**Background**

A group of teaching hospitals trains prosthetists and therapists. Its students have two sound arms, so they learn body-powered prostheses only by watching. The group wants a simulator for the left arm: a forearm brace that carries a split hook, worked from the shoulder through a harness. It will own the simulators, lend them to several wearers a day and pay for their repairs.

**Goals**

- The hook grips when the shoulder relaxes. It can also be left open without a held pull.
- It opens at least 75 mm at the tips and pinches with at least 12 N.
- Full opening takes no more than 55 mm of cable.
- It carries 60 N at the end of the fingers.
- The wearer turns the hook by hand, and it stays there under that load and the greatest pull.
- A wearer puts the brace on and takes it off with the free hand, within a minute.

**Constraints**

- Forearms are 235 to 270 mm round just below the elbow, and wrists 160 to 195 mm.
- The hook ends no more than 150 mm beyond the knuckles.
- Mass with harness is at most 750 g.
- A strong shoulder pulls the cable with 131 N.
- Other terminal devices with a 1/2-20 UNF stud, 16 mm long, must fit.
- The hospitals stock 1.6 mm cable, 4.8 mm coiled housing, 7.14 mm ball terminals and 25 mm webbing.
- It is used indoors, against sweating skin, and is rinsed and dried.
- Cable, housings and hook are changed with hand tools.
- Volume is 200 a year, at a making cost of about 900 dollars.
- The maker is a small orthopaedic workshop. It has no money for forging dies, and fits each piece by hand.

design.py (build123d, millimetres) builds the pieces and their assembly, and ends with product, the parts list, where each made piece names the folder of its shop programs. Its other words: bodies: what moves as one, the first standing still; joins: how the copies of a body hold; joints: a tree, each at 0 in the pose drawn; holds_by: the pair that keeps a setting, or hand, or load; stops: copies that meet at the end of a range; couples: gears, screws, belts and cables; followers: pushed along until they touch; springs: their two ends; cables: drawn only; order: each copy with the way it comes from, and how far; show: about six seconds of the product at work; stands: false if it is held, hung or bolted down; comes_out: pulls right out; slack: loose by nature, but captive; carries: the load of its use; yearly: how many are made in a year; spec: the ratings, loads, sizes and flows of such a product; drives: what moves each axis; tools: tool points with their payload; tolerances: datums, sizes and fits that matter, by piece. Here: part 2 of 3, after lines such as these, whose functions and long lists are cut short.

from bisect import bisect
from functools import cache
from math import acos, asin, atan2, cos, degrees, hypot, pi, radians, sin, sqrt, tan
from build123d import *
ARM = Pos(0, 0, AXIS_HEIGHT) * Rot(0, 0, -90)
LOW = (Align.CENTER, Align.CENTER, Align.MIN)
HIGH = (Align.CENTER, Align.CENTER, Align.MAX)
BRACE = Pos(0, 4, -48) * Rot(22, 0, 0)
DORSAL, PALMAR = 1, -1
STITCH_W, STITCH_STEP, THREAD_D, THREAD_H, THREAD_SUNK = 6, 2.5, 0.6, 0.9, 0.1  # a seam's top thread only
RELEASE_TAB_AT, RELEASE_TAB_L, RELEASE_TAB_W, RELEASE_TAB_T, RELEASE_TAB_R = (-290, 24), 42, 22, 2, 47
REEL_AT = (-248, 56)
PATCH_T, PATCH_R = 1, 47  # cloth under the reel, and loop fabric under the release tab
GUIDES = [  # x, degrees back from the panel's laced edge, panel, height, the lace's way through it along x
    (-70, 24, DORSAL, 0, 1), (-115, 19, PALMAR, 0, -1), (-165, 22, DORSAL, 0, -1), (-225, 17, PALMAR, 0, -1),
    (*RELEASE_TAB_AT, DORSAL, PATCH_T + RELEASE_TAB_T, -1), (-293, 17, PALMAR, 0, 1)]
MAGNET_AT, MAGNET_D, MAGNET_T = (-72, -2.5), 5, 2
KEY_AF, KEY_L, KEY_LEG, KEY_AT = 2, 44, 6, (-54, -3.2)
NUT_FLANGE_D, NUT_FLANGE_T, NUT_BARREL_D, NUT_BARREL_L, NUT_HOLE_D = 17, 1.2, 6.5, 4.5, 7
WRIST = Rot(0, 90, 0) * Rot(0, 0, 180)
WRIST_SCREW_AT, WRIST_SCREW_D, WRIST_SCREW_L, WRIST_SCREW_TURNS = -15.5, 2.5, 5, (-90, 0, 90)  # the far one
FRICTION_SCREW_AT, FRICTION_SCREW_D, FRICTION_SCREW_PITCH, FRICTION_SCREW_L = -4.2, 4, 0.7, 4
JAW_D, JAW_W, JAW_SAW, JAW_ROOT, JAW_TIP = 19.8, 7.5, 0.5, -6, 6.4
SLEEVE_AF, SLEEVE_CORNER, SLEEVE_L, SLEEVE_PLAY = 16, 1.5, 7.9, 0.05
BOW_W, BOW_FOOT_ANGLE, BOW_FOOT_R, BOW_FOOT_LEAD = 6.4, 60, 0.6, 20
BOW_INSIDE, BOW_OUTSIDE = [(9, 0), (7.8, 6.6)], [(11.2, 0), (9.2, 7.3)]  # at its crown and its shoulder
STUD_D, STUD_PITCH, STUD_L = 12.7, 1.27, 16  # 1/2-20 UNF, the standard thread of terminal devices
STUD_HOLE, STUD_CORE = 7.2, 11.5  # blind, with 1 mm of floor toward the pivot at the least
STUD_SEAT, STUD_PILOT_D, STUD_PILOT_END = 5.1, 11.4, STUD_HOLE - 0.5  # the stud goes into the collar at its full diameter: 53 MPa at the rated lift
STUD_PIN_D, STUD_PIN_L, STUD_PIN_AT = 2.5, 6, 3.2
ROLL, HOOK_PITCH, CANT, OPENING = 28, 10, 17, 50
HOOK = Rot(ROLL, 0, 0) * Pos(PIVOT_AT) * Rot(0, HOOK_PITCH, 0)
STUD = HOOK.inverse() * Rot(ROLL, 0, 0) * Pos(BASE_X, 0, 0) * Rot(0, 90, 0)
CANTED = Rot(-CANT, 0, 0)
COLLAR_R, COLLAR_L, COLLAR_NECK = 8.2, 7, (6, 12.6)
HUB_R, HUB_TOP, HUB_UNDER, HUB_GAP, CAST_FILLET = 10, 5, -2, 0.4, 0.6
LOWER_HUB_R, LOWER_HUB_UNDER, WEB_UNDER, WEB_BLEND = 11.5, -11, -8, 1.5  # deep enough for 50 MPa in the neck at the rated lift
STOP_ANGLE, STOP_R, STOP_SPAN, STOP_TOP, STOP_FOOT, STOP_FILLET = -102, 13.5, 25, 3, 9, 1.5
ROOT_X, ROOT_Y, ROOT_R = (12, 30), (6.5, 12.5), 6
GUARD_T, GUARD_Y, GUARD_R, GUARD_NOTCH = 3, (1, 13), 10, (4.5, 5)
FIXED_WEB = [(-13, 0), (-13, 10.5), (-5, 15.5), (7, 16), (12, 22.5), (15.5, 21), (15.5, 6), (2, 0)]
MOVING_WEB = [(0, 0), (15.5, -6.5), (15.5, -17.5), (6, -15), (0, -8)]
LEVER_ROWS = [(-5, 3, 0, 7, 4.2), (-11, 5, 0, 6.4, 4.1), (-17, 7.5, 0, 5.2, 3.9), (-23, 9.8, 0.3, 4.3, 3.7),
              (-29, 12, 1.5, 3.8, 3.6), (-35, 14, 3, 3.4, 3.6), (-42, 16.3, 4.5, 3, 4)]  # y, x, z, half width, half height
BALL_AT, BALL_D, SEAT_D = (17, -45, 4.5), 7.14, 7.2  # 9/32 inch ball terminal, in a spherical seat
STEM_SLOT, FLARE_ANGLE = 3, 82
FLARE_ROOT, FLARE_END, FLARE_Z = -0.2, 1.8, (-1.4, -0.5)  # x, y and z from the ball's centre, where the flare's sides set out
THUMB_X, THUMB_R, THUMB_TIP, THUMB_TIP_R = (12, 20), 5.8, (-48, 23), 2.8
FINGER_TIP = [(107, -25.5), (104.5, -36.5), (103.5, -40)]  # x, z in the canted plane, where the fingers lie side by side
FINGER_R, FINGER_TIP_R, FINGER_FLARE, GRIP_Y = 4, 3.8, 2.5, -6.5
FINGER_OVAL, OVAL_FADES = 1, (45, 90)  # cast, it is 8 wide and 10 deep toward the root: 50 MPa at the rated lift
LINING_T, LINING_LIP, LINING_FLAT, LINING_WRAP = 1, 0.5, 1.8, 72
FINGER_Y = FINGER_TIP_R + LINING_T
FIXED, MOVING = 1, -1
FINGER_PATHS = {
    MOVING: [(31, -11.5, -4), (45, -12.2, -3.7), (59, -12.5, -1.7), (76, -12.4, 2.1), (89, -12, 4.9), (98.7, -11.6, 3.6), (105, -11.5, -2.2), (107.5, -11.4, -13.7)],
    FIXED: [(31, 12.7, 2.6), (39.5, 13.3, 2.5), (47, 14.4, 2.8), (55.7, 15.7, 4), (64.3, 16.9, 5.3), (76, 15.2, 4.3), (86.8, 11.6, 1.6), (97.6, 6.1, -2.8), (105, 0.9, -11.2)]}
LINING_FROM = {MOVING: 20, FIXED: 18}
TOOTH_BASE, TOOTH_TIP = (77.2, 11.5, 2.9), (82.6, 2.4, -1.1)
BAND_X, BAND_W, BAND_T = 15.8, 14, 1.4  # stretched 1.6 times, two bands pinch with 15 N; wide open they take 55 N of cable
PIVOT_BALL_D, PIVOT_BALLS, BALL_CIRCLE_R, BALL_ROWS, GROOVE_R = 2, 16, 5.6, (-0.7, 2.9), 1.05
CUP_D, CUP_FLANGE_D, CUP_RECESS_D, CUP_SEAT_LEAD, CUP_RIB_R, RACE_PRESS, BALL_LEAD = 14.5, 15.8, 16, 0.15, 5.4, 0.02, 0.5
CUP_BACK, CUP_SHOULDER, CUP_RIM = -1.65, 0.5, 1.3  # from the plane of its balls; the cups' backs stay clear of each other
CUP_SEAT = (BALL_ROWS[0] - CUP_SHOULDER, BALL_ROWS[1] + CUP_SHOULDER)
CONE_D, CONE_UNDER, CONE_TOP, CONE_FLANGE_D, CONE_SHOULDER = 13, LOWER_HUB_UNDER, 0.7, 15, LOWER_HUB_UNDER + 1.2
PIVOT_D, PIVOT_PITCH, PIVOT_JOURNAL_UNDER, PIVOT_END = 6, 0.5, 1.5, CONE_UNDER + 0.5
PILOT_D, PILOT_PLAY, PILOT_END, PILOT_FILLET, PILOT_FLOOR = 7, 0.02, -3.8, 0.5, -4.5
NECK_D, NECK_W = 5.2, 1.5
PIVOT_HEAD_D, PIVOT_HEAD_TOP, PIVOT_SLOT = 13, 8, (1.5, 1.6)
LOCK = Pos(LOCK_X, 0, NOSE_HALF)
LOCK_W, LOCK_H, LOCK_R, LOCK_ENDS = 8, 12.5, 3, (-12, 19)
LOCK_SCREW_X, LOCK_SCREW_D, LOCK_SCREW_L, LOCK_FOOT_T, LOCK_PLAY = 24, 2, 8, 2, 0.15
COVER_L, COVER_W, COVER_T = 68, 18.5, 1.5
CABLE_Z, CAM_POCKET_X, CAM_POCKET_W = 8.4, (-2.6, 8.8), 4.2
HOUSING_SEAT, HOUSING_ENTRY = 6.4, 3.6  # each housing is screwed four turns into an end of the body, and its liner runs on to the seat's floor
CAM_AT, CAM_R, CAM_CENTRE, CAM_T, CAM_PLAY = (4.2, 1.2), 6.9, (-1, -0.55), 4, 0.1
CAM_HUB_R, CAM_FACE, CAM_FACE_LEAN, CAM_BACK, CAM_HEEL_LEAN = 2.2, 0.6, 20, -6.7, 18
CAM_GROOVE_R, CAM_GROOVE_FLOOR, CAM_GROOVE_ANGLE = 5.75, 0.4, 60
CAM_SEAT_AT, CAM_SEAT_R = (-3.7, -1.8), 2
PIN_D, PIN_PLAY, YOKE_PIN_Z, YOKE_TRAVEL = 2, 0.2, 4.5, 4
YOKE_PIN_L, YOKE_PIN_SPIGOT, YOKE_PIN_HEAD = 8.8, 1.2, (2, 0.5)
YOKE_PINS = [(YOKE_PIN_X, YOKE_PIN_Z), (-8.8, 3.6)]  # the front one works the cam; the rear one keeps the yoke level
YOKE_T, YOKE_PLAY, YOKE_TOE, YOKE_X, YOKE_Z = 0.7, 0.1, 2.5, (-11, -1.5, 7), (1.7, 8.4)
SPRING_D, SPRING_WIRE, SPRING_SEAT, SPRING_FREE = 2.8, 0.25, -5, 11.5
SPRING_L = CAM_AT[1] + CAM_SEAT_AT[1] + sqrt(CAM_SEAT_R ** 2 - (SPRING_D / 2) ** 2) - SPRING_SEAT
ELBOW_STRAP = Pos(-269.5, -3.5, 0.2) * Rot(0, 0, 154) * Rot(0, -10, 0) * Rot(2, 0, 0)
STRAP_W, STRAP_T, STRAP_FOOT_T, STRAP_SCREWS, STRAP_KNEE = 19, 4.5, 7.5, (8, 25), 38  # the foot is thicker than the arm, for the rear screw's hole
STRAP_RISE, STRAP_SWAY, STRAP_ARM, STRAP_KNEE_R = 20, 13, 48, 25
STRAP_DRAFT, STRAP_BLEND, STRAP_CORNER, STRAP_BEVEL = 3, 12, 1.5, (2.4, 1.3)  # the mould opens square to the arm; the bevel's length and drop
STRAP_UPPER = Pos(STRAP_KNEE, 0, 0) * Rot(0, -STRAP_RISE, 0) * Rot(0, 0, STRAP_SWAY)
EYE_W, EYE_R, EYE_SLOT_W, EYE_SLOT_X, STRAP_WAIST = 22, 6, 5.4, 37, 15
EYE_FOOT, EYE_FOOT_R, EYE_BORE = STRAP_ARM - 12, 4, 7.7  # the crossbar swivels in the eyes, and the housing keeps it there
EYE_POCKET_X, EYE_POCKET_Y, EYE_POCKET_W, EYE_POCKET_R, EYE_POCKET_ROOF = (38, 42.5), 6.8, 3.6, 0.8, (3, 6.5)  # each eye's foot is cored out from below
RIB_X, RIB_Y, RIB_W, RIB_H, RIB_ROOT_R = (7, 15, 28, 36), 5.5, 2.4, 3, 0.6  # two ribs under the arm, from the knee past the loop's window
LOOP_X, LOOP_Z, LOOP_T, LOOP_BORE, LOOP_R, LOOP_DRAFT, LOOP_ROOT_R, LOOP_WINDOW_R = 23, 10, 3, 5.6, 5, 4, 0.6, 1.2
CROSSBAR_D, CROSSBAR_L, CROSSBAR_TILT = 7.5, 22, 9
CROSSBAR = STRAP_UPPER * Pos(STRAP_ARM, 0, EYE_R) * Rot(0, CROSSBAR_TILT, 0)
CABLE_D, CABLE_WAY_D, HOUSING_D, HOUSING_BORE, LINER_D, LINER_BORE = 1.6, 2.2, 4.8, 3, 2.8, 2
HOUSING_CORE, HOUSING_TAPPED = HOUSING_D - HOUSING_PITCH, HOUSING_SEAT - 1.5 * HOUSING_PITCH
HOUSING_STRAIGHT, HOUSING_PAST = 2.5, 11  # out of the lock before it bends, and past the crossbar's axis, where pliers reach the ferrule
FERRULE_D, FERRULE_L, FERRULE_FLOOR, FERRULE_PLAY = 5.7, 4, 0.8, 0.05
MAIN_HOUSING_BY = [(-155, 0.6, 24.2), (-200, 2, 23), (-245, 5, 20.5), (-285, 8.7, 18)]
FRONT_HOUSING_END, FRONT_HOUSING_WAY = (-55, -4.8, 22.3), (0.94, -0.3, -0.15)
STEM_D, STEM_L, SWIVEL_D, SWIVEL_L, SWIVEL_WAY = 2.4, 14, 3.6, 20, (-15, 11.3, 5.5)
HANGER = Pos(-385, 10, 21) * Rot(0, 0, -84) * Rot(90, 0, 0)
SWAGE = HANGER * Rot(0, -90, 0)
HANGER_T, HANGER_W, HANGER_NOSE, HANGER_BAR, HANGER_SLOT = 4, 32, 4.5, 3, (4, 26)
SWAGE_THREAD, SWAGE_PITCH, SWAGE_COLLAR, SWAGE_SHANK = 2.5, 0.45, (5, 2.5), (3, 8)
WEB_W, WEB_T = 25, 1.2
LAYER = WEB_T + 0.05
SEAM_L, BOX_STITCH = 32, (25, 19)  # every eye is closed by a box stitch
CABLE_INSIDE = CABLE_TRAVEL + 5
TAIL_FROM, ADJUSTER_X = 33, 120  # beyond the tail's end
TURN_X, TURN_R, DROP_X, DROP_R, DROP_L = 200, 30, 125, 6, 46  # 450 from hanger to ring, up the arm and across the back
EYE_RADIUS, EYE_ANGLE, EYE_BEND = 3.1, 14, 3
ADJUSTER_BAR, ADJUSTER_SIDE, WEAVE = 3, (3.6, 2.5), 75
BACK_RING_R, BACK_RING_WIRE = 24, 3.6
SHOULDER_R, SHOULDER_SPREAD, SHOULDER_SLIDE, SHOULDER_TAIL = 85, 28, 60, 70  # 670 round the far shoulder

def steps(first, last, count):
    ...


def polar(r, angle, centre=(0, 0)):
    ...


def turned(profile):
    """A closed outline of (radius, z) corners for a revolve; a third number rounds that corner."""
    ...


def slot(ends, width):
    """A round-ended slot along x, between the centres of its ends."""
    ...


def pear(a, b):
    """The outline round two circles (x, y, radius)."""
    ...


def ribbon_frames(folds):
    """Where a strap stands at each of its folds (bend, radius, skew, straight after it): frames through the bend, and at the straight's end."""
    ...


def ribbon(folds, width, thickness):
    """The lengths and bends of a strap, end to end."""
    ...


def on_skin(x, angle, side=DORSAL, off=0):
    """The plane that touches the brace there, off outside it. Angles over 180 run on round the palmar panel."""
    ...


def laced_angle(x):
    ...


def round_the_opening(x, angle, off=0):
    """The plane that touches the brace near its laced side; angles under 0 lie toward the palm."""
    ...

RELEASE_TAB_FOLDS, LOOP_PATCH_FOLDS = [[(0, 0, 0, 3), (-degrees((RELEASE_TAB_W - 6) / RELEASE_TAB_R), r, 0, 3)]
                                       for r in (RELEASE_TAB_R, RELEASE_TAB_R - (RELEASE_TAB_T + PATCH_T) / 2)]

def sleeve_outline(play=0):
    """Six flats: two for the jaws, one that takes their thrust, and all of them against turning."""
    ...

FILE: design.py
def make_friction_sleeve():
    with BuildPart() as part:  # 1/2-20 UNF inside; in one of its six positions its thread is in step with the insert's, within its 0.3 of end play
        extrude(sleeve_outline(), amount=SLEEVE_L, dir=(0, 0, 1))
        Cylinder(STUD_D / 2, SLEEVE_L, align=LOW, mode=Mode.SUBTRACT)
    return part.part


def bow_outline():
    foot, way = polar(JAW_D / 2 + BOW_FOOT_R, BOW_FOOT_ANGLE), BOW_FOOT_ANGLE + BOW_FOOT_LEAD + 90
    toe = [polar(BOW_FOOT_R, way + turn, foot) for turn in (90, 0, -90)]
    with BuildSketch() as outline:
        with BuildLine():
            for side, end in ((BOW_INSIDE, toe[0]), (BOW_OUTSIDE, toe[-1])):
                Spline(*side, end, tangents=((0, 1), polar(1, way)))
            ThreePointArc(*toe)
            mirror(about=Plane.XZ)
        make_face()
    return outline.sketch


def make_friction_spring():
    with BuildPart() as part:  # hardened, and tapered to an even stress; bow and screw are drawn just touching, before the screw is set
        extrude(bow_outline(), amount=BOW_W / 2, both=True)
    return part.part


def socket_head(d, length, head_d, head_h, key):
    with BuildPart() as part:
        with BuildSketch(Plane.XZ):
            with BuildLine():
                Polyline((0.4 * head_d / 2, head_h), (0, head_h), (0, -length), (d / 2 - 0.3, -length), (d / 2, 0.3 - length), (d / 2, 0), (head_d / 2, 0), (head_d / 2, 0.3))
                RadiusArc((0.4 * head_d / 2, head_h), (head_d / 2, 0.3), head_d / 2)
            make_face()
        revolve(axis=Axis.Z)
        with BuildSketch(Plane.XY.offset(head_h)):
            RegularPolygon(key / 2, 6, major_radius=False)
        extrude(amount=-0.7 * head_h, mode=Mode.SUBTRACT)
    return part.part


def make_wrist_screw():
    return socket_head(WRIST_SCREW_D, WRIST_SCREW_L, 4.7, 1.4, 1.5)


def make_lock_screw():
    with BuildPart() as part:
        revolve(turned([(0, -LOCK_SCREW_L), (0.75, -LOCK_SCREW_L), (LOCK_SCREW_D / 2, 0.25 - LOCK_SCREW_L), (LOCK_SCREW_D / 2, 0), (2, 0), (2, 1.6, 0.9), (0, 1.6)]), Axis.Z)
        with Locations((0, 0, 1.6)), PolarLocations(0, 2, angular_range=180):
            Box(2, 0.5, 2, mode=Mode.SUBTRACT)
    return part.part


def make_friction_screw():
    with BuildPart() as part:
        Cylinder(FRICTION_SCREW_D / 2, FRICTION_SCREW_L, align=HIGH)
        chamfer(part.edges().sort_by(Axis.Z)[0], 0.45)
        with BuildSketch():
            RegularPolygon(KEY_AF / 2, 6, major_radius=False)
        extrude(amount=-2, mode=Mode.SUBTRACT)
    return part.part


def make_magnet():
    with BuildPart() as part:
        Cylinder(MAGNET_D / 2, MAGNET_T, align=LOW)
        chamfer(part.edges().filter_by(GeomType.CIRCLE), 0.15)
    return part.part


def make_hex_key():
    with BuildPart() as part:
        with BuildLine() as path:
            FilletPolyline((-KEY_L, 0, 0), (0, 0, 0), (0, KEY_LEG, 0), radius=KEY_AF)
        with BuildSketch(Plane.YZ.offset(-KEY_L)):
            RegularPolygon(KEY_AF / 2, 6, major_radius=False)
        sweep(path=path.wire())
    return part.part


# ---------------------------------------------------------------- cable lock

def make_lock_body():
    with BuildPart() as part:
        with Locations((LOCK_ENDS[0], 0, 0)):
            Box(LOCK_ENDS[1] - LOCK_ENDS[0], LOCK_W, LOCK_H, align=(Align.MIN, Align.CENTER, Align.MIN))
        fillet(part.edges().filter_by(Axis.X).group_by(Axis.Z)[-1], LOCK_R)
        extrude(slot((-LOCK_SCREW_X, LOCK_SCREW_X), LOCK_W), amount=-LOCK_FOOT_T)
        extrude(Pos(0, 0, CABLE_Z + CABLE_D / 2) * slot(CAM_POCKET_X, CAM_POCKET_W), amount=-LOCK_H, mode=Mode.SUBTRACT)
        with Locations((-LOCK_SCREW_X, 0), (LOCK_SCREW_X, 0)):
            Cylinder(LOCK_SCREW_D / 2 + 0.2, 3 * LOCK_FOOT_T, mode=Mode.SUBTRACT)
        for place, end, pocket in zip(lock_mouths(), LOCK_ENDS, CAM_POCKET_X):
            with Locations(LOCK.inverse() * place):
                for d, depth in ((HOUSING_D, HOUSING_TAPPED), (HOUSING_CORE, HOUSING_SEAT), (CABLE_WAY_D, abs(end - pocket))):
                    Cylinder(d / 2, depth, align=HIGH, mode=Mode.SUBTRACT)
        with BuildSketch(Plane.XZ):
            with Locations(CAM_AT):
                Circle(PIN_D / 2)
            with Locations(*[(x + YOKE_TRAVEL / 2, z) for x, z in YOKE_PINS]):
                SlotCenterToCenter(YOKE_TRAVEL - PIN_PLAY, PIN_D + PIN_PLAY)
        extrude(amount=LOCK_W, both=True, mode=Mode.SUBTRACT)
    return part.part


def cover_outline():
    with BuildSketch() as outline:
        with BuildLine():
            ThreePointArc((-COVER_L / 2 - 2, 0), (0, COVER_W / 2), (COVER_L / 2 + 2, 0))
            ThreePointArc((-COVER_L / 2 - 2, 0), (0, -COVER_W / 2), (COVER_L / 2 + 2, 0))
        make_face()
        fillet(outline.vertices(), 2)
        with Locations((sum(LOCK_ENDS) / 2, 0)):
            Rectangle(LOCK_ENDS[1] - LOCK_ENDS[0] + 0.6, LOCK_W + 0.6, mode=Mode.SUBTRACT)
        with Locations((-LOCK_SCREW_X, 0), (LOCK_SCREW_X, 0)):
            Circle(LOCK_SCREW_D / 2 + 0.2, mode=Mode.SUBTRACT)
    return outline.sketch


def make_lock_cover():
    with BuildPart() as part:
        extrude(cover_outline(), amount=COVER_T, dir=(0, 0, 1))
    return part.part


def cam_outline():
    with BuildSketch() as outline:  # an eccentric that a pull toward the hook rolls tighter onto the cable
        with Locations(CAM_CENTRE):
            Circle(CAM_R)
        face, top = polar(CAM_FACE, CAM_FACE_LEAN), 2 * CAM_R
        Polygon(face, polar(top, 90 + CAM_FACE_LEAN, face), (CAM_BACK, top), (CAM_BACK, CAM_BACK * tan(radians(CAM_HEEL_LEAN))), align=None, mode=Mode.INTERSECT)
        Circle(CAM_HUB_R)
        fillet(outline.vertices().sort_by_distance(polar(CAM_HUB_R, 90 + CAM_FACE_LEAN, face))[0], 0.8)
        with Locations(CAM_SEAT_AT):  # the spring's seat
            Circle(CAM_SEAT_R, mode=Mode.SUBTRACT)
    return outline.sketch


CAM_GROOVE_MOUTH = CAM_GROOVE_FLOOR / 2 + (CAM_R + 1 - CAM_GROOVE_R) * tan(radians(CAM_GROOVE_ANGLE / 2))
CAM_GROOVE = [(CAM_R + 1, CAM_GROOVE_MOUTH), (CAM_GROOVE_R, CAM_GROOVE_FLOOR / 2), (CAM_GROOVE_R, -CAM_GROOVE_FLOOR / 2), (CAM_R + 1, -CAM_GROOVE_MOUTH)]


def make_lock_cam():
    with BuildPart() as part:
        extrude(cam_outline(), amount=CAM_T / 2, both=True)
        revolve(Pos(CAM_CENTRE) * turned(CAM_GROOVE), Axis((*CAM_CENTRE, 0), (0, 0, 1)), mode=Mode.SUBTRACT)
        Cylinder((PIN_D + CAM_PLAY) / 2, CAM_T, mode=Mode.SUBTRACT)
    return part.part


YOKE_TOP = (LOCK_W + YOKE_PLAY) / 2 - LOCK_R


def yoke_section(out):
    """All that lies inside the yoke's skin, out from its inner face."""
    top = YOKE_TOP + (LOCK_R + out) * tan(radians(45 + YOKE_TOE / 2))
    foot = top - (LOCK_H + out) * tan(radians(YOKE_TOE))
    with BuildSketch() as section:
        Polygon((foot, 0), (top, LOCK_H + out), (-top, LOCK_H + out), (-foot, 0), align=None)
        fillet(section.vertices().group_by(Axis.Y)[-1], LOCK_R + out)
    return section.sketch


def make_lock_yoke():
    with BuildPart() as part:  # its legs toe in and pinch the body: 8 N of friction against 2 N from the cam's spring
        with BuildSketch(Plane.YZ.offset(YOKE_X[0])):
            add(yoke_section(YOKE_T))
            add(yoke_section(0), mode=Mode.SUBTRACT)
        extrude(amount=YOKE_X[2] - YOKE_X[0])
        with BuildSketch(Plane.XZ):
            Polygon((YOKE_X[0], YOKE_Z[0]), (YOKE_X[2], YOKE_Z[0]), (YOKE_X[2], YOKE_Z[1]), (YOKE_X[1], YOKE_Z[1]), (YOKE_X[1], 20), (YOKE_X[0], 20), align=None)
            with Locations(*YOKE_PINS):
                Circle(YOKE_PIN_SPIGOT / 2 + 0.025, mode=Mode.SUBTRACT)
        extrude(amount=LOCK_W, both=True, mode=Mode.INTERSECT)
        with BuildSketch(Plane.XZ), Locations(*YOKE_PINS):  # the near leg slides on the pins, and so keeps its spring
            Circle(PIN_D / 2 + 0.05)
        extrude(amount=LOCK_W, mode=Mode.SUBTRACT)
    return part.part


def yoke_pin_places():
    """Each pin's shoulder, on the inside of the far leg."""
    inside = lambda z: YOKE_TOP + LOCK_R * tan(radians(45 + YOKE_TOE / 2)) - (LOCK_H - z + PIN_D / 2) * tan(radians(YOKE_TOE))
    return [Pos(x, inside(z), z) * Rot(-90, 0, 0) for x, z in YOKE_PINS]


def make_cam_pin():
    with BuildPart() as part:
        Cylinder(PIN_D / 2, LOCK_W, align=LOW)
        chamfer(part.edges().filter_by(GeomType.CIRCLE), 0.2)
    return part.part


YOKE_PIN_NECK = YOKE_T + 0.1


def yoke_pin_profile(end):
    return [(0, -YOKE_PIN_L), (PIN_D / 2 - 0.2, -YOKE_PIN_L), (PIN_D / 2, 0.2 - YOKE_PIN_L), (PIN_D / 2, 0), (YOKE_PIN_SPIGOT / 2, 0), *end]


def make_yoke_pin():
    d, h = YOKE_PIN_HEAD
    with BuildPart() as part:  # solid, with a shoulder; its spigot is peened over the yoke's far leg
        revolve(turned(yoke_pin_profile([(YOKE_PIN_SPIGOT / 2, YOKE_PIN_NECK), (d / 2, YOKE_PIN_NECK), (d / 2, YOKE_PIN_NECK + h, 0.4), (0, YOKE_PIN_NECK + h)])), Axis.Z)
    return part.part


def make_cam_spring():
    with BuildPart() as part:
        Cylinder(SPRING_D / 2, SPRING_L, align=LOW)
        Cylinder(SPRING_D / 2 - SPRING_WIRE, SPRING_L, align=LOW, mode=Mode.SUBTRACT)
    return part.part


# ---------------------------------------------------------------- hook

@cache
def finger_path(which):
    """A finger's middle line, in the canted frame."""
    points = [Vector(p) for p in FINGER_PATHS[which]] + [Vector(x, GRIP_Y + which * FINGER_Y, z) for x, z in FINGER_TIP]
    return Edge.make_spline(points, tangents=[Vector(1, 0, 0), (points[-1] - points[-2]).normalized()])


def finger_plane(which, s):
    """Across a finger, s from its root; x points at the other finger."""
    path = finger_path(which)
    way = path % (s / path.length)
    return Plane(path @ (s / path.length), x_dir=(Vector(0, 1, 0) - way * way.Y) * -which, z_dir=way)


def finger_radius(which, s):
    left = finger_path(which).length - s
    flare = FINGER_FLARE / (1 + (s / 3) ** 4)
    tip = sqrt(1 - (1 - min(left / 4.5 + 0.04, 1)) ** 2)
    return (FINGER_TIP_R + (FINGER_R - FINGER_TIP_R) * min(max((left - 30) / 40, 0), 1) + flare) * tip


def finger_oval(which, s):
    """How much further a finger reaches up and down than sideways."""
    t = min(max((finger_path(which).length - s - OVAL_FADES[0]) / (OVAL_FADES[1] - OVAL_FADES[0]), 0), 1)
    return FINGER_OVAL * t * t * (3 - 2 * t)


def finger_section(which, s):
    r = finger_radius(which, s)
    stretch = Matrix([[r, 0, 0, 0], [0, r + finger_oval(which, s), 0, 0], [0, 0, 1, 0]])
    return finger_plane(which, s).location * Wire.make_circle(1).transform_geometry(stretch)


@cache
def finger_rod(which):
    length = finger_path(which).length
    places = [length * (1 - cos(t)) / 2 for t in steps(0.12, pi - 0.04, 44)]
    return CANTED * Solid.make_loft([finger_section(which, s) for s in places])


@cache
def lining_form(which, past=0):
    """A lining before the finger is taken out of it; past: how far it runs on behind its lips."""
    sections = []
    for s in steps(LINING_FROM[which], finger_path(which).length - 2.5, 30):
        r = max(finger_radius(which, s), FINGER_TIP_R)
        with BuildSketch() as section:
            with BuildLine():
                x, y = polar(r + LINING_LIP, LINING_WRAP)[0], polar(r + finger_oval(which, s) + LINING_LIP, LINING_WRAP)[1]
                Polyline((x, -y), *[(x - past, -y), (x - past, y)] * (past > 0), (x, y))
                Spline((x, y), (r + LINING_T, LINING_FLAT), tangents=((1, -0.15), (0, -1)))
                Line((r + LINING_T, LINING_FLAT), (r + LINING_T, -LINING_FLAT))
                Spline((r + LINING_T, -LINING_FLAT), (x, -y), tangents=((0, -1), (-1, -0.15)))
            make_face()
        sections.append(finger_plane(which, s).location * section.face())
    with BuildPart() as form:
        loft(sections)
        if which == FIXED:  # a tooth that keeps round things from slipping out
            with BuildSketch(Plane(TOOTH_BASE, x_dir=(1, -0.2, -0.3), z_dir=(-0.2, -1, 0))):
                Ellipse(8, 2.8)
            with BuildSketch(Plane(TOOTH_TIP, x_dir=(1, -0.2, -0.3), z_dir=(-0.2, -1, 0))):
                Ellipse(1, 0.9)
            loft()
    return CANTED * form.part


def lining(which):
    with BuildPart() as part:
        add(lining_form(which))
        add(finger_rod(which), mode=Mode.SUBTRACT)
    return part.part


def make_fixed_lining():
    return lining(FIXED)


def make_moving_lining():
    return lining(MOVING)


def root_section(which, ends, radius, corner):
    with BuildSketch() as section:
        with BuildLine():
            Polyline((which * ends[1], radius), (which * ends[0], radius), (which * ends[0], -radius), (which * ends[1], -radius))
            ThreePointArc((which * ends[1], -radius), (which * (ends[1] + radius), 0), (which * ends[1], radius))
        make_face()
        fillet([v for v in section.vertices() if abs(abs(v.X) - ends[0]) < 0.01], corner)
    return section.sketch


def guard_notch(which, reach=1):
    with BuildPart() as notch:
        with BuildSketch(Plane.YZ.offset(ROOT_X[1])):
            Polygon(*[(which * y, z) for y, z in ((GUARD_Y[0] + GUARD_NOTCH[0], 0), (GUARD_Y[0], GUARD_NOTCH[1]), (GUARD_Y[0] - reach, GUARD_NOTCH[1]),
                                                  (GUARD_Y[0] - reach, -GUARD_NOTCH[1]), (GUARD_Y[0], -GUARD_NOTCH[1]))][::which], align=None)
            fillet(vertices().sort_by(Axis.X)[-1 if which == FIXED else 0], 2)
        extrude(amount=GUARD_T, dir=(1, 0, 0))
    return notch.part


def finger_front(which):
    """The root that the bands ride on, the guard that keeps them there, and the finger."""
    with BuildPart() as root:
        extrude(Plane.YZ.offset(ROOT_X[0]) * root_section(which, ROOT_Y, ROOT_R, 2.5), amount=ROOT_X[1] - ROOT_X[0], dir=(1, 0, 0))
        fillet(root.edges().group_by(Axis.X)[0], 2)
    with BuildPart() as part:
        extrude(Plane.YZ.offset(ROOT_X[1]) * root_section(which, GUARD_Y, GUARD_R, 2), amount=GUARD_T, dir=(1, 0, 0))
        fillet(part.edges().group_by(Axis.X)[0] + part.edges().group_by(Axis.X)[-1], 1.1)
        add(root.part)
        fillet(part.faces().filter_by(Plane.YZ).sort_by(Axis.X)[1].inner_wires()[0].edges(), CAST_FILLET)
        add(guard_notch(which), mode=Mode.SUBTRACT)
        add(finger_rod(which))
    return part.part


def web(outline, under, top):
    with BuildPart() as part:
        with BuildSketch(Plane.XY.offset(under)):
            Polygon(*outline, align=None)
            for corner in outline:
                fillet(vertices().sort_by_distance((*corner, 0))[0], 1.9 if corner[0] > 11 or corner[1] == 0 else 7)
        extrude(amount=top - under, dir=(0, 0, 1))
        fillet(part.edges().group_by(Axis.Z)[0] + part.edges().group_by(Axis.Z)[-1], 1.8)
    return part.part


def sector(radius, first, last, under, top):
    with BuildPart() as part:
        with BuildSketch(Plane.XY.offset(under)):
            with BuildLine():
                Polyline(polar(radius, last), (0, 0), polar(radius, first))
                ThreePointArc(polar(radius, first), polar(radius, (first + last) / 2), polar(radius, last))
            make_face()
        extrude(amount=top - under, dir=(0, 0, 1))
    return part.part


def fixed_finger_form():
    """The fixed finger before it is bored."""
    floor, stop = HUB_UNDER - HUB_GAP, STOP_ANGLE - OPENING
    with BuildPart() as swing:  # the moving shoulder's way, up to the opening stop
        add(sector(20, stop, STOP_ANGLE, floor, 12))
        fillet(swing.edges().sort_by_distance((*polar(10, stop), floor))[0], STOP_FILLET)
    with BuildPart() as part:
        revolve(STUD * turned([(0, 0), (COLLAR_R, 0), (COLLAR_R, COLLAR_L, 2.5), COLLAR_NECK, (0, COLLAR_NECK[1])]), Axis(STUD))
        add(sector(STOP_R, stop - STOP_SPAN, stop + STOP_FOOT, WEB_UNDER, STOP_TOP))
        add(web(FIXED_WEB, WEB_UNDER, HUB_TOP))
        add(finger_front(FIXED))
        add(swing.part, mode=Mode.SUBTRACT)
        revolve(turned([(0, LOWER_HUB_UNDER), (LOWER_HUB_R, LOWER_HUB_UNDER, 1.8), (LOWER_HUB_R, floor), (0, floor)]), Axis.Z)
        revolve(turned([(0, floor), (HUB_R + HUB_GAP, floor, CAST_FILLET), (HUB_R + HUB_GAP, 20), (0, 20)]), Axis.Z, mode=Mode.SUBTRACT)
        fillet(part.edges().sort_by_distance((0, LOWER_HUB_R, WEB_UNDER))[0], WEB_BLEND)
    return part.part


STUD_THREADED = STUD_HOLE - 1.5 * STUD_PITCH
STUD_PIN = Pos(COLLAR_R, 0, STUD_PIN_AT) * Rot(0, -90, 0)


def stud_pin_hole():
    """Reamed from below through collar and stud together; the pin keeps the stud from unscrewing."""
    r, deep = STUD_PIN_D / 2, STUD_PIN_L + 1
    with BuildPart() as hole:
        revolve(STUD_PIN * turned([(0, -1), (r, -1), (r, deep), (0, deep + 0.7)]), Axis(STUD_PIN))
    return hole.part


def make_fixed_finger():
    with BuildPart() as part:  # forged in large lots; investment cast here
        add(fixed_finger_form())
        revolve(turned([(0, CONE_UNDER), (CONE_FLANGE_D / 2 + 0.2, CONE_UNDER), (CONE_FLANGE_D / 2 + 0.2, CONE_SHOULDER), (CONE_D / 2 + 0.3, CONE_SHOULDER),
                        (CONE_D / 2, CONE_SHOULDER + 0.3), (CONE_D / 2, 0), (0, 0)]), Axis.Z, mode=Mode.SUBTRACT)
        with Locations(STUD):  # 1/2-20 UNF
            Cylinder(STUD_D / 2, 2 * STUD_THREADED, mode=Mode.SUBTRACT)
            Cylinder(STUD_CORE / 2, 2 * STUD_HOLE, mode=Mode.SUBTRACT)
        add(STUD * stud_pin_hole(), mode=Mode.SUBTRACT)
    return part.part


def moving_finger_form():
    """The moving finger with its lever, before it is bored."""
    with BuildPart() as thumb:
        extrude(Plane.YZ.offset(THUMB_X[0]) * pear((*BALL_AT[1:], THUMB_R), (*THUMB_TIP, THUMB_TIP_R)), amount=THUMB_X[1] - THUMB_X[0], dir=(1, 0, 0))
        fillet(thumb.edges().group_by(Axis.X)[0], 1.5)
        fillet(thumb.edges().group_by(Axis.X)[-1], 1.2)
    with BuildPart() as part:
        loft([Face(Wire(Edge.make_ellipse(max(w, h), min(w, h), Plane((x, y, z), x_dir=(1, 0, 0), z_dir=(0, 1, 0))))) if w >= h else
              Face(Wire(Edge.make_circle(w, Plane((x, y, z), x_dir=(1, 0, 0), z_dir=(0, 1, 0))))) for y, x, z, w, h in LEVER_ROWS])
        add([thumb.part, web(MOVING_WEB, -4.5, 4.5), finger_front(MOVING)])
        add(sector(STOP_R, STOP_ANGLE, STOP_ANGLE + STOP_SPAN, HUB_UNDER + STOP_FILLET - HUB_GAP, STOP_TOP))  # the shoulder that ends the opening
        add(sector(20, STOP_ANGLE - 60, STOP_ANGLE, -12, 12), mode=Mode.SUBTRACT)
        revolve(turned([(0, HUB_UNDER), (HUB_R, HUB_UNDER), (HUB_R, HUB_TOP, 0.8), (0, HUB_TOP)]), Axis.Z)
        revolve(turned([(0, HUB_UNDER), (LOWER_HUB_R + HUB_GAP, HUB_UNDER, CAST_FILLET), (LOWER_HUB_R + HUB_GAP, -12), (0, -12)]), Axis.Z, mode=Mode.SUBTRACT)
    return part.part


SEAT_CENTRE = BALL_AT[0] + (SEAT_D - BALL_D) / 2


def stem_flare():
    sections = []
    for back in (0.5, 6):
        spread = back * tan(radians(FLARE_ANGLE / 2))
        with BuildSketch(Plane.YZ.offset(FLARE_ROOT - back)) as section:
            with Locations((FLARE_END + spread, FLARE_Z[0] - spread)):
                RectangleRounded(2 * (THUMB_R + spread), FLARE_Z[1] - FLARE_Z[0] + 2 * spread, spread, align=(Align.MAX, Align.MIN))
        sections.append(section.sketch.faces()[0])
    return Pos(BALL_AT) * Solid.make_loft([face.outer_wire() for face in sections], ruled=True)

def make_moving_finger():
    with BuildPart() as part:  # forged in large lots; investment cast here
        add(moving_finger_form())
        seat, recess, (under, over) = CUP_D / 2, CUP_RECESS_D / 2, CUP_SEAT
        revolve(turned([(0, HUB_UNDER), (recess, HUB_UNDER), (recess, under), (seat + CUP_SEAT_LEAD, under), (seat, under + CUP_SEAT_LEAD),
                        (seat, over - CUP_SEAT_LEAD), (seat + CUP_SEAT_LEAD, over), (recess, over), (recess, HUB_TOP - 0.3),
                        (recess + 0.3, HUB_TOP), (0, HUB_TOP)]), Axis.Z, mode=Mode.SUBTRACT)
        with Locations((SEAT_CENTRE, *BALL_AT[1:])):
            Sphere(SEAT_D / 2, rotation=(0, 90, 0), mode=Mode.SUBTRACT)
            Cylinder(SEAT_D / 2, SEAT_D, rotation=(0, 90, 0), align=LOW, mode=Mode.SUBTRACT)
        extrude(Plane.YZ.offset(SEAT_CENTRE) * Pos(*BALL_AT[1:]) * slot((-12, 0), STEM_SLOT), amount=8, both=True, mode=Mode.SUBTRACT)
        add(stem_flare(), mode=Mode.SUBTRACT)
    return part.part


STUD_PROFILE = [(0, -STUD_L), (STUD_D / 2 - 0.9, -STUD_L), (STUD_D / 2, 0.9 - STUD_L), (STUD_D / 2, STUD_SEAT - 0.4), (STUD_PILOT_D / 2, STUD_SEAT),
                (STUD_PILOT_D / 2, STUD_PILOT_END - 0.3), (STUD_PILOT_D / 2 - 0.3, STUD_PILOT_END), (0, STUD_PILOT_END)]


def make_stud():
    with BuildPart() as part:  # riveted in a forged hook; here screwed into the casting with retaining compound, and pinned
        revolve(turned(STUD_PROFILE), Axis.Z)
        add(stud_pin_hole(), mode=Mode.SUBTRACT)
    return part.part


def make_stud_pin():
    with BuildPart() as part:
        Cylinder(STUD_PIN_D / 2, STUD_PIN_L, align=LOW)
        chamfer(part.edges().filter_by(GeomType.CIRCLE), 0.25)
    return part.part


RACE = GROOVE_R - (GROOVE_R - PIVOT_BALL_D / 2) * sqrt(0.5) + 0.005  # from a ball's centre to the walls of its groove
CUP_R = (CUP_D + RACE_PRESS) / 2
CONE_R = (CONE_D + RACE_PRESS) / 2


def cup_profile(stock=0):
    """stock: what is left for grinding."""
    wall, groove, outside = BALL_CIRCLE_R + RACE - stock, GROOVE_R - stock, CUP_R + stock
    floor, shoulder = stock - RACE, CUP_SHOULDER - stock
    return [(outside - 0.2, CUP_BACK), (outside, CUP_BACK + 0.4), (outside, shoulder), (CUP_FLANGE_D / 2, shoulder), (CUP_FLANGE_D / 2, CUP_RIM),
            (wall, CUP_RIM), (wall, floor, groove), (CUP_RIB_R, floor), (CUP_RIB_R, CUP_BACK)]


def cone_profile(stock=0):
    wall, floor, outside, bore = BALL_CIRCLE_R - RACE + stock, BALL_ROWS[0] - RACE + stock, CONE_R + stock, PILOT_D / 2 - stock
    return [(PILOT_D / 2 + 0.15, CONE_TOP), (wall - BALL_LEAD, CONE_TOP), (wall, CONE_TOP - BALL_LEAD), (wall, floor, GROOVE_R - stock), (outside - 0.3, floor), (outside, floor - 0.6),
            (outside, CONE_SHOULDER), (CONE_FLANGE_D / 2, CONE_SHOULDER), (CONE_FLANGE_D / 2, CONE_UNDER), (PIVOT_D / 2, CONE_UNDER),
            (PIVOT_D / 2, PILOT_FLOOR), (bore, PILOT_FLOOR), (bore, CONE_TOP - 0.15 - stock)]


def pivot_profile(stock=0):
    wall, roof, pilot, under = BALL_CIRCLE_R - RACE + stock, BALL_ROWS[1] + RACE - stock, (PILOT_D - PILOT_PLAY) / 2 + stock, PIVOT_JOURNAL_UNDER - stock
    return [(0, PIVOT_END), (PIVOT_D / 2 - 0.4, PIVOT_END), (PIVOT_D / 2, PIVOT_END + 0.4), (PIVOT_D / 2, PILOT_END), (PILOT_D / 2 - 0.2, PILOT_END),
            (pilot, PILOT_END + 0.2 + stock), (pilot, under, PILOT_FILLET - stock), (wall - BALL_LEAD, under), (wall, under + BALL_LEAD), (wall, roof, GROOVE_R - stock),
            (PIVOT_HEAD_D / 2, roof), (PIVOT_HEAD_D / 2, PIVOT_HEAD_TOP, 1), (0, PIVOT_HEAD_TOP)]


def make_cup_race():
    with BuildPart() as part:
        revolve(turned(cup_profile()), Axis.Z)
    return part.part


def make_cone_race():
    with BuildPart() as part:
        revolve(turned(cone_profile()), Axis.Z)
    return part.part


def make_pivot_screw():
    with BuildPart() as part:  # turned in until the balls have no play, and held there by thread lock
        revolve(turned(pivot_profile()), Axis.Z)
        with BuildSketch(Plane.XZ), Locations((NECK_D / 2, PILOT_END)):  # the thread's relief, fully rounded
            SlotOverall(3 * NECK_W, NECK_W, align=(Align.MIN, Align.MAX))
        revolve(axis=Axis.Z, mode=Mode.SUBTRACT)
        with Locations((0, 0, PIVOT_HEAD_TOP)):
            Box(PIVOT_HEAD_D + 1, *PIVOT_SLOT, align=HIGH, mode=Mode.SUBTRACT)
    return part.part


def make_pivot_ball():
    with BuildPart() as part:
        Sphere(PIVOT_BALL_D / 2)
    return part.part


def band(layer):
    with BuildPart() as part:  # as stretched over both roots
        with BuildSketch(Plane.YZ.offset(BAND_X)):
            SlotCenterToCenter(2 * ROOT_Y[1], 2 * (ROOT_R + (layer + 1) * BAND_T))
            SlotCenterToCenter(2 * ROOT_Y[1], 2 * (ROOT_R + layer * BAND_T), mode=Mode.SUBTRACT)
        extrude(amount=BAND_W - 2 * layer)
        fillet(part.edges().group_by(Axis.X)[0] + part.edges().group_by(Axis.X)[-1], 0.6)
    return part.part


def make_inner_band():
    return band(0)


def make_outer_band():
    return band(1)


# ---------------------------------------------------------------- cable, elbow strap and harness

SWIVEL = Plane((-STEM_L, 0, 0), z_dir=SWIVEL_WAY).location


def make_ball_terminal():
    with BuildPart() as part:
        Sphere(BALL_D / 2)
        Cylinder(STEM_D / 2, STEM_L, rotation=(0, -90, 0), align=LOW)
        with Locations(SWIVEL):
            Sphere(SWIVEL_D / 2 + 0.6)
        revolve(SWIVEL * turned([(0, 0), (SWIVEL_D / 2, 0), (SWIVEL_D / 2, SWIVEL_L - 9), (STEM_D / 2 + 0.3, SWIVEL_L - 8), (STEM_D / 2 + 0.3, SWIVEL_L),
                                 (CABLE_D / 2, SWIVEL_L), (CABLE_D / 2, SWIVEL_L - 8), (0, SWIVEL_L - 8)]), Axis(SWIVEL))
    return part.part


def end_ferrules():
    """The outer ends of the two housings: z points into each."""
    return [ELBOW_STRAP * CROSSBAR * Pos(HOUSING_PAST, 0, 0) * Rot(0, -90, 0), Plane(FRONT_HOUSING_END, z_dir=-Vector(FRONT_HOUSING_WAY)).location]


def lock_mouths():
    """Where the two housings enter the lock: z points out along each."""
    return [LOCK * Pos(x, 0, CABLE_Z) * Rot(0, 90 * way, 0) for x, way in zip(LOCK_ENDS, (-1, 1))]


@cache
def housing_path(k, entry=HOUSING_SEAT):
    """The middle line of the main (0) or front (1) housing, from so far inside the lock outward."""
    first, last = lock_mouths()[k], end_ferrules()[k]
    at = lambda place, z: (place * Pos(0, 0, z)).position
    a, b = at(first, HOUSING_STRAIGHT), at(last, FERRULE_L + HOUSING_STRAIGHT if k else CABLE_INSIDE)
    with BuildLine() as path:
        Line(at(first, -entry), a)
        Spline(a, *([] if k else MAIN_HOUSING_BY), b, tangents=(Plane(first).z_dir, -Plane(last).z_dir), tangent_scalars=(1, 1))
        Line(b, at(last, FERRULE_FLOOR))
    return path.wire()


def tube(k, outside, bore, entry):
    with BuildPart() as part:
        with BuildSketch(Plane(lock_mouths()[k]).offset(-entry)):
            Circle(outside / 2)
            Circle(bore / 2, mode=Mode.SUBTRACT)
        sweep(path=housing_path(k, entry))
    return part.part


def make_main_housing():
    return tube(0, HOUSING_D, HOUSING_BORE, HOUSING_ENTRY)


def make_front_housing():
    return tube(1, HOUSING_D, HOUSING_BORE, HOUSING_ENTRY)


def make_main_housing_liner():
    return tube(0, LINER_D, LINER_BORE, HOUSING_SEAT)


def make_front_housing_liner():
    return tube(1, LINER_D, LINER_BORE, HOUSING_SEAT)


FERRULE_R, FERRULE_BORE = FERRULE_D / 2, HOUSING_D + FERRULE_PLAY
FERRULE_PROFILE = [(CABLE_WAY_D / 2, 0), (FERRULE_R - 0.4, 0), (FERRULE_R, 0.4), (FERRULE_R, FERRULE_L), (FERRULE_BORE / 2, FERRULE_L),
                   (FERRULE_BORE / 2, FERRULE_FLOOR), (CABLE_WAY_D / 2, FERRULE_FLOOR)]


def make_control_cable():
    end, stud = Plane(end_ferrules()[0]), Plane(SWAGE)
    with BuildPart() as part:
        with BuildLine() as path:
            Line(end.offset(CABLE_INSIDE).origin, end.origin)
            Spline(end.origin, stud.offset(SWAGE_L).origin, tangents=(-end.z_dir, -stud.z_dir))
            Line(stud.offset(SWAGE_L).origin, stud.offset(SWAGE_COLLAR[1]).origin)
        with BuildSketch(end.offset(CABLE_INSIDE)):
            Circle(CABLE_D / 2)
        sweep(path=path.wire())
    return part.part


def make_ferrule():
    with BuildPart() as part:  # it caps a housing's free end and keeps the liner in
        revolve(turned(FERRULE_PROFILE), Axis.Z)
    return part.part


CROSSBAR_PROFILE = [(0, -CROSSBAR_L / 2), (CROSSBAR_D / 2, -CROSSBAR_L / 2, 1), (CROSSBAR_D / 2, CROSSBAR_L / 2, 1), (0, CROSSBAR_L / 2)]


def make_crossbar():
    with BuildPart() as part:  # tapped across for the housing's coil
        revolve(turned(CROSSBAR_PROFILE), Axis.Z)
        Cylinder(HOUSING_D / 2, 2 * CROSSBAR_D, rotation=(0, 90, 0), mode=Mode.SUBTRACT)
    return part.part


def strap_side():
    """The elbow strap from the side, run on past both ends."""
    with BuildSketch() as side:
        reach = (STRAP_FOOT_T - STRAP_T) / tan(radians(STRAP_RISE)) - STRAP_T * tan(radians(STRAP_RISE / 2))
        knees = [(STRAP_KNEE, 0), (STRAP_KNEE + reach, STRAP_FOOT_T)]  # the foot's top runs on until it meets the arm's
        Polygon((-20, 0), knees[0], *[polar(80, STRAP_RISE, knee) for knee in knees], knees[1], (-20, STRAP_FOOT_T), align=None)
        for knee in knees:
            fillet(side.vertices().sort_by_distance(knee)[0], STRAP_KNEE_R - knee[1])
    return Plane.XZ * side.sketch


def strap_window():
    """The way through the strap and its loop, drafted all round."""
    draft, foot, top = tan(radians(LOOP_DRAFT)), -4, LOOP_Z + LOOP_BORE
    with BuildPart() as window:
        extrude(Plane.YZ * pear((0, LOOP_Z, LOOP_BORE / 2), (0, foot, LOOP_BORE / 2 + (LOOP_Z - foot) * draft)), amount=2 * LOOP_T, both=True)
        with BuildSketch(Plane.XZ):
            with Locations((0, foot)):
                Trapezoid(LOOP_T + 2 * LOOP_WINDOW_R + 2 * (top - foot) * draft, top - foot, 90 - LOOP_DRAFT, align=(Align.CENTER, Align.MIN))
        extrude(amount=STRAP_W, both=True, mode=Mode.INTERSECT)
        ends = faces().sort_by(Axis.X)
        fillet([edge for end in (ends[0], ends[-1]) for edge in end.edges().sort_by(Axis.Z)[1:]], LOOP_WINDOW_R)
    return STRAP_UPPER * Pos(LOOP_X, 0, 0) * window.part


def strap_plan():
    """The elbow strap along its mould's pull, drafted all round, with the slot between its eyes, and run on past both ends."""
    draft, end = tan(radians(STRAP_DRAFT)), 2 * STRAP_ARM

    def edge(w):
        base = [(STRAP_UPPER.inverse() * Pos(x, w * STRAP_W / 2, 0)).position for x in (-5, STRAP_KNEE - w * 1.2)]
        arm = [(EYE_FOOT - 10, STRAP_WAIST / 2), *[(x, EYE_W / 2 + EYE_R * draft) for x in (EYE_FOOT + 3, end)]]
        return [(p.X, p.Y + w * p.Z * draft) for p in base] + [(x, w * y) for x, y in arm]

    with BuildPart() as plan:
        for z in (0, 4 * EYE_R):
            with BuildSketch(Plane.XY.offset(z)):
                Polygon(*edge(-1), *edge(1)[::-1], align=None)
                fillet(vertices().filter_by_position(Axis.X, -STRAP_BLEND, EYE_FOOT), STRAP_BLEND)
                if z:
                    offset(amount=-z * draft)
        loft(ruled=True)
        extrude(slot((EYE_SLOT_X, end), EYE_SLOT_W - 2 * EYE_R * draft), amount=4 * EYE_R, taper=-STRAP_DRAFT, mode=Mode.SUBTRACT)
    return STRAP_UPPER * plan.part


def rooted(width, height, radius, draft):
    """The section of a wall that stands on y = 0, with rounded roots and a footing under them."""
    with BuildSketch() as section:
        Trapezoid(width, height, 90 - draft, align=(Align.CENTER, Align.MIN))
        Rectangle(width + 4 * radius, radius, align=(Align.CENTER, Align.MAX))
        fillet(vertices().sort_by_distance((0, 0))[:2], radius)
    return section.sketch


def eye_pocket(y):
    """The hollow under the foot of one eye."""
    (first, last), (low, high), draft = EYE_POCKET_X, EYE_POCKET_ROOF, tan(radians(STRAP_DRAFT))
    with BuildPart() as pocket:
        with BuildSketch(Plane.XZ):
            Polygon((first, 0), (last, 0), (last - high * draft, high), (first + low * draft, low), align=None)
        extrude(amount=EYE_W, both=True)
        with BuildSketch(Plane.YZ):
            with Locations((y, 0)):
                Trapezoid(EYE_POCKET_W, 2 * EYE_R, 90 - STRAP_DRAFT, align=(Align.CENTER, Align.MIN))
        extrude(amount=STRAP_ARM, mode=Mode.INTERSECT)
        fillet(edges().filter_by_position(Axis.Z, low / 4, high), EYE_POCKET_R)
    return STRAP_UPPER * pocket.part


@cache
def elbow_strap_form():
    """The elbow strap before its screw holes and eyes are drilled."""
    with BuildPart() as eyes:
        with BuildSketch(Plane.XZ):
            with Locations((STRAP_ARM, EYE_R)):
                Circle(EYE_R)
            toe = EYE_FOOT - EYE_FOOT_R
            Polygon((toe, 0), (STRAP_ARM, 0), (STRAP_ARM, EYE_R), polar(EYE_R, 120, (STRAP_ARM, EYE_R)), (EYE_FOOT, STRAP_T), (toe, STRAP_T), align=None)
            fillet(vertices().sort_by_distance((EYE_FOOT, STRAP_T))[0], EYE_FOOT_R)
        extrude(amount=EYE_W, both=True)
    with BuildPart() as loop:  # the housing runs through it
        with BuildSketch(Plane.YZ.offset(LOOP_X)):
            with Locations((0, LOOP_Z)):
                Circle(LOOP_R)
            edge = [(STRAP_WAIST / 2 - 0.3, 1), (STRAP_WAIST / 2 - 0.3, STRAP_T), polar(LOOP_R, 35, (0, LOOP_Z))]
            Polygon(*edge, *[(-y, z) for y, z in edge[::-1]], align=None)
        extrude(amount=LOOP_T, both=True)
        extrude(Plane.XZ * Pos(LOOP_X, STRAP_T) * rooted(LOOP_T, LOOP_Z + LOOP_R, LOOP_ROOT_R, 0), amount=STRAP_W, both=True, mode=Mode.INTERSECT)
    with BuildPart() as ribs:
        for y in (-RIB_Y, RIB_Y):
            extrude(Plane.YZ * Pos(y, 0) * Rot(0, 0, 180) * rooted(RIB_W, 2 * RIB_H, RIB_ROOT_R, STRAP_DRAFT), amount=STRAP_ARM, both=True)
        with BuildSketch(Plane.XZ):
            Polygon(*zip(RIB_X, (0, -RIB_H, -RIB_H, 0)), align=None)
        extrude(amount=STRAP_W, both=True, mode=Mode.INTERSECT)
    with BuildPart() as part:
        extrude(strap_side(), amount=30, both=True)
        split(bisect_by=Plane.YZ)
        chamfer(edges().group_by(Axis.X)[0].sort_by(Axis.Z)[-1], *STRAP_BEVEL, reference=faces().filter_by(Plane.XY).sort_by(Axis.Z)[-1])
        split(bisect_by=Plane(STRAP_UPPER * Plane.YZ.offset(STRAP_ARM - EYE_R).location), keep=Keep.BOTTOM)
        add(STRAP_UPPER * eyes.part)
        add(strap_plan(), mode=Mode.INTERSECT)
        fillet(faces().sort_by(Axis.X)[0].edges().sort_by(SortBy.LENGTH)[:2], STRAP_CORNER)
        add([STRAP_UPPER * loop.part, STRAP_UPPER * ribs.part])
        add([eye_pocket(-EYE_POCKET_Y), eye_pocket(EYE_POCKET_Y), strap_window()], mode=Mode.SUBTRACT)
    return part.part


def make_elbow_strap():
    with BuildPart() as part:
        add(elbow_strap_form())
        with Locations(*[(x, 0) for x in STRAP_SCREWS]):
            Cylinder(NUT_HOLE_D / 2, 3 * STRAP_FOOT_T, mode=Mode.SUBTRACT)
        with Locations(CROSSBAR):
            Cylinder(EYE_BORE / 2, 2 * EYE_W, rotation=(90, 0, 0), mode=Mode.SUBTRACT)
    return part.part


HANGER_BAR_X = HANGER_NOSE + HANGER_SLOT[0] + HANGER_BAR / 2


def hanger_outline():
    with BuildSketch() as outline:
        side = [(0, 3), (HANGER_NOSE - 2.5, HANGER_W / 2), (HANGER_BAR_X + HANGER_BAR / 2, HANGER_W / 2)]
        Polygon(*side[::-1], *[(x, -y) for x, y in side], align=None)
        fillet([v for v in outline.vertices() if v.X > 1], 2)
        with Locations((HANGER_NOSE + HANGER_SLOT[0] / 2, 0)):
            RectangleRounded(*HANGER_SLOT, 0.5, mode=Mode.SUBTRACT)
    return outline.sketch


def make_hanger():
    with BuildPart() as part:
        extrude(hanger_outline(), amount=HANGER_T / 2, both=True)
        Cylinder(SWAGE_THREAD / 2, 2 * HANGER_NOSE, rotation=(0, 90, 0), mode=Mode.SUBTRACT)
    return part.part


SWAGE_L = SWAGE_COLLAR[1] + SWAGE_SHANK[1]
SWAGE_PROFILE = [(0, -HANGER_NOSE), (SWAGE_THREAD / 2 - 0.3, -HANGER_NOSE), (SWAGE_THREAD / 2, 0.3 - HANGER_NOSE), (SWAGE_THREAD / 2, -1), (SWAGE_THREAD / 2 - 0.3, -1),
                 (SWAGE_THREAD / 2 - 0.3, 0), (SWAGE_COLLAR[0] / 2, 0), (SWAGE_COLLAR[0] / 2, SWAGE_COLLAR[1], 0.8), (SWAGE_SHANK[0] / 2, SWAGE_COLLAR[1]),
                 (SWAGE_SHANK[0] / 2, SWAGE_L), (CABLE_D / 2 + 0.05, SWAGE_L), (CABLE_D / 2 + 0.05, SWAGE_COLLAR[1]), (0, SWAGE_COLLAR[1] - 0.5)]


def make_swage_stud():
    with BuildPart() as part:  # swaged onto the cable's end
        revolve(turned(SWAGE_PROFILE), Axis.Z)
    return part.part


def eye_leg(rise, radius):
    """The slanted run from two layers that lie together out to a wrap of that radius, and how far it reaches along the strap."""
    a = radians(EYE_ANGLE)
    leg = (rise - radius * (1 - cos(a)) - EYE_BEND * (1 - cos(a))) / sin(a)
    return leg, EYE_BEND * sin(a) + leg * cos(a) + radius * sin(a)


def eye(hand, then):
    """Folds that take a strap round a bar and back onto itself."""
    leg = eye_leg(EYE_RADIUS - LAYER / 2, EYE_RADIUS)[0]
    return [(-hand * EYE_ANGLE, EYE_BEND, 0, leg), (hand * (180 + 2 * EYE_ANGLE), EYE_RADIUS, 0, leg), (-hand * EYE_ANGLE, EYE_BEND, 0, then)]


EYE_REACH = eye_leg(EYE_RADIUS - LAYER / 2, EYE_RADIUS)[1]
BAR_WRAP = (ADJUSTER_BAR + WEB_T) / 2
ADJUSTER_PITCH = (2 * BAR_WRAP + LAYER) / sin(radians(WEAVE))
WEAVE_LEG = ADJUSTER_PITCH * cos(radians(WEAVE))


def sewn_end(tail, then):
    """Folds that take a strap's end under a slide's outer bar, round its middle bar and back onto itself."""
    rise = degrees(asin(2 * LAYER / ADJUSTER_PITCH))
    return [(0, 0, 0, tail), (rise, BAR_WRAP + 2 * LAYER, 0, ADJUSTER_PITCH * cos(radians(rise))),
            (180 + WEAVE - rise, BAR_WRAP, 0, WEAVE_LEG), (-WEAVE, BAR_WRAP + LAYER, 0, then)]


def weave(hand, then):
    """Folds that take a strap under a slide's first bar, over the sewn end on its middle one, and under the last."""
    return [(hand * WEAVE, BAR_WRAP, 0, WEAVE_LEG), (-2 * hand * WEAVE, BAR_WRAP + LAYER, 0, WEAVE_LEG), (hand * WEAVE, BAR_WRAP, 0, then)]


def slide_after(tail):
    """A slide's middle, from the start of the end that is sewn to it."""
    return Pos(tail + ADJUSTER_PITCH, 0, BAR_WRAP + 2 * LAYER)


CONTROL_STRAP = HANGER * Pos(TAIL_FROM, 0, -1.5 * LAYER)
CONTROL_TAIL, CONTROL_DOUBLED = ADJUSTER_X - ADJUSTER_PITCH - TAIL_FROM, ADJUSTER_X - ADJUSTER_PITCH - HANGER_BAR_X - EYE_REACH
CONTROL_FOLDS = [*sewn_end(CONTROL_TAIL, CONTROL_DOUBLED), *eye(-1, CONTROL_DOUBLED), *weave(1, TURN_X - ADJUSTER_X - ADJUSTER_PITCH),
                 (180, TURN_R, 0, TURN_X - DROP_X), (180, DROP_R, -45, DROP_L), *eye(1, SEAM_L)]
CONTROL_SEAMS = [Pos(CONTROL_TAIL - SEAM_L, 0, 0), ribbon_frames(CONTROL_FOLDS)[-1][0][-1]]
RING_WRAP = CONTROL_STRAP * ribbon_frames(CONTROL_FOLDS[:-3])[-1][1] * Pos(EYE_REACH, 0, LAYER / 2)
RING_CHORD = sqrt(BACK_RING_R ** 2 - (WEB_W / 2) ** 2)
BACK_RING = RING_WRAP * Pos(RING_CHORD, 0, 0)
SPREAD = radians(SHOULDER_SPREAD)
SHOULDER_SIDE = (SHOULDER_R * cos(SPREAD) - LAYER / 2 - EYE_BEND * (1 - cos(SPREAD))) / sin(SPREAD)
SHOULDER_OUT = [*sewn_end(SEAM_L, SHOULDER_SIDE + LAYER / tan(2 * SPREAD) - SHOULDER_SLIDE - ADJUSTER_PITCH),
                (180 + 2 * SHOULDER_SPREAD, SHOULDER_R, 0, SHOULDER_SIDE + LAYER / sin(2 * SPREAD)), (-SHOULDER_SPREAD, EYE_BEND, 0, SEAM_L)]
SHOULDER_FOLDS = [*SHOULDER_OUT, *eye(1, SEAM_L), (-SHOULDER_SPREAD, EYE_BEND, 0, SHOULDER_SLIDE - ADJUSTER_PITCH), *weave(-1, SHOULDER_TAIL)]
SHOULDER_SEAMS = [Location(), ribbon_frames(SHOULDER_OUT)[-1][0][-1]]
SHOULDER_EYE = ribbon_frames(SHOULDER_OUT)[-1][1] * Pos(EYE_REACH, 0, LAYER / 2)
SHOULDER_LOOP = BACK_RING * Rot(0, 0, -90) * Pos(-RING_CHORD, 0, 0) * SHOULDER_EYE.inverse()


def sewn_strap(folds, seams):
    with BuildPart() as part:
        add(ribbon(folds, WEB_W, WEB_T))
        with Locations(*[seam * Pos((SEAM_L - BOX_STITCH[0]) / 2, 0, LAYER / 2) for seam in seams]):  # one row of each seam's needle threads
            Box(THREAD_D, BOX_STITCH[1], WEB_T)
    return part.part


def make_control_strap():
    return sewn_strap(CONTROL_FOLDS, CONTROL_SEAMS)  # it runs freely through the hanger, so that its length can be set


def make_shoulder_loop():
    return sewn_strap(SHOULDER_FOLDS, SHOULDER_SEAMS)


def make_box_stitch():
    length, width = BOX_STITCH
    with BuildPart() as part:
        with BuildSketch():
            Rectangle(length + THREAD_D, width + THREAD_D)
            Rectangle(length - THREAD_D, width - THREAD_D, mode=Mode.SUBTRACT)
            for turn in (-1, 1):
                Rectangle(hypot(length, width), THREAD_D, rotation=turn * degrees(atan2(width, length)))
        extrude(amount=-THREAD_D)
    return part.part


def make_back_ring():
    with BuildPart() as part:
        Torus(BACK_RING_R, BACK_RING_WIRE / 2)
    return part.part


def make_adjuster():
    height, thickness = ADJUSTER_SIDE
    with BuildPart() as part:
        with BuildSketch(Plane.XZ.offset(WEB_W / 2 + 0.5), Plane.XZ.offset(-WEB_W / 2 - 0.5 - thickness)):
            SlotCenterToCenter(2 * ADJUSTER_PITCH, height)
        extrude(amount=thickness)
        fillet(part.edges().group_by(Axis.Y)[0] + part.edges().group_by(Axis.Y)[-1], 1)
        with GridLocations(ADJUSTER_PITCH, 0, 3, 1):
            Cylinder(ADJUSTER_BAR / 2, WEB_W + 2, rotation=(90, 0, 0))
    return part.part


# ---------------------------------------------------------------- places

ON_BRACE, ON_LOCK, ON_HOOK, ON_WRIST = ARM * BRACE, ARM * LOCK, ARM * HOOK, ARM * WRIST
REEL = ON_BRACE * on_skin(*REEL_AT).location
GUIDE_SPOTS = [Vector(x, a if side == DORSAL else -a - laced_angle(x), off + 0.08) for x, a, side, off, _ in GUIDES]
GUIDE_PLACES = [ON_BRACE * round_the_opening(*spot).location for spot in GUIDE_SPOTS]
RELEASE_TAB, LOOP_PATCH = [ON_BRACE * on_skin(*RELEASE_TAB_AT, off=off).location * Rot(0, 0, 90) * ribbon_frames(folds)[1][0][6].inverse()
                           for folds, off in ((RELEASE_TAB_FOLDS, PATCH_T + RELEASE_TAB_T / 2), (LOOP_PATCH_FOLDS, PATCH_T / 2))]
BOX_STITCHES = [ARM * strap * seam * Pos(SEAM_L / 2, 0, THREAD_SUNK - WEB_T / 2)
                for strap, seams in ((CONTROL_STRAP, CONTROL_SEAMS), (SHOULDER_LOOP, SHOULDER_SEAMS)) for seam in seams]
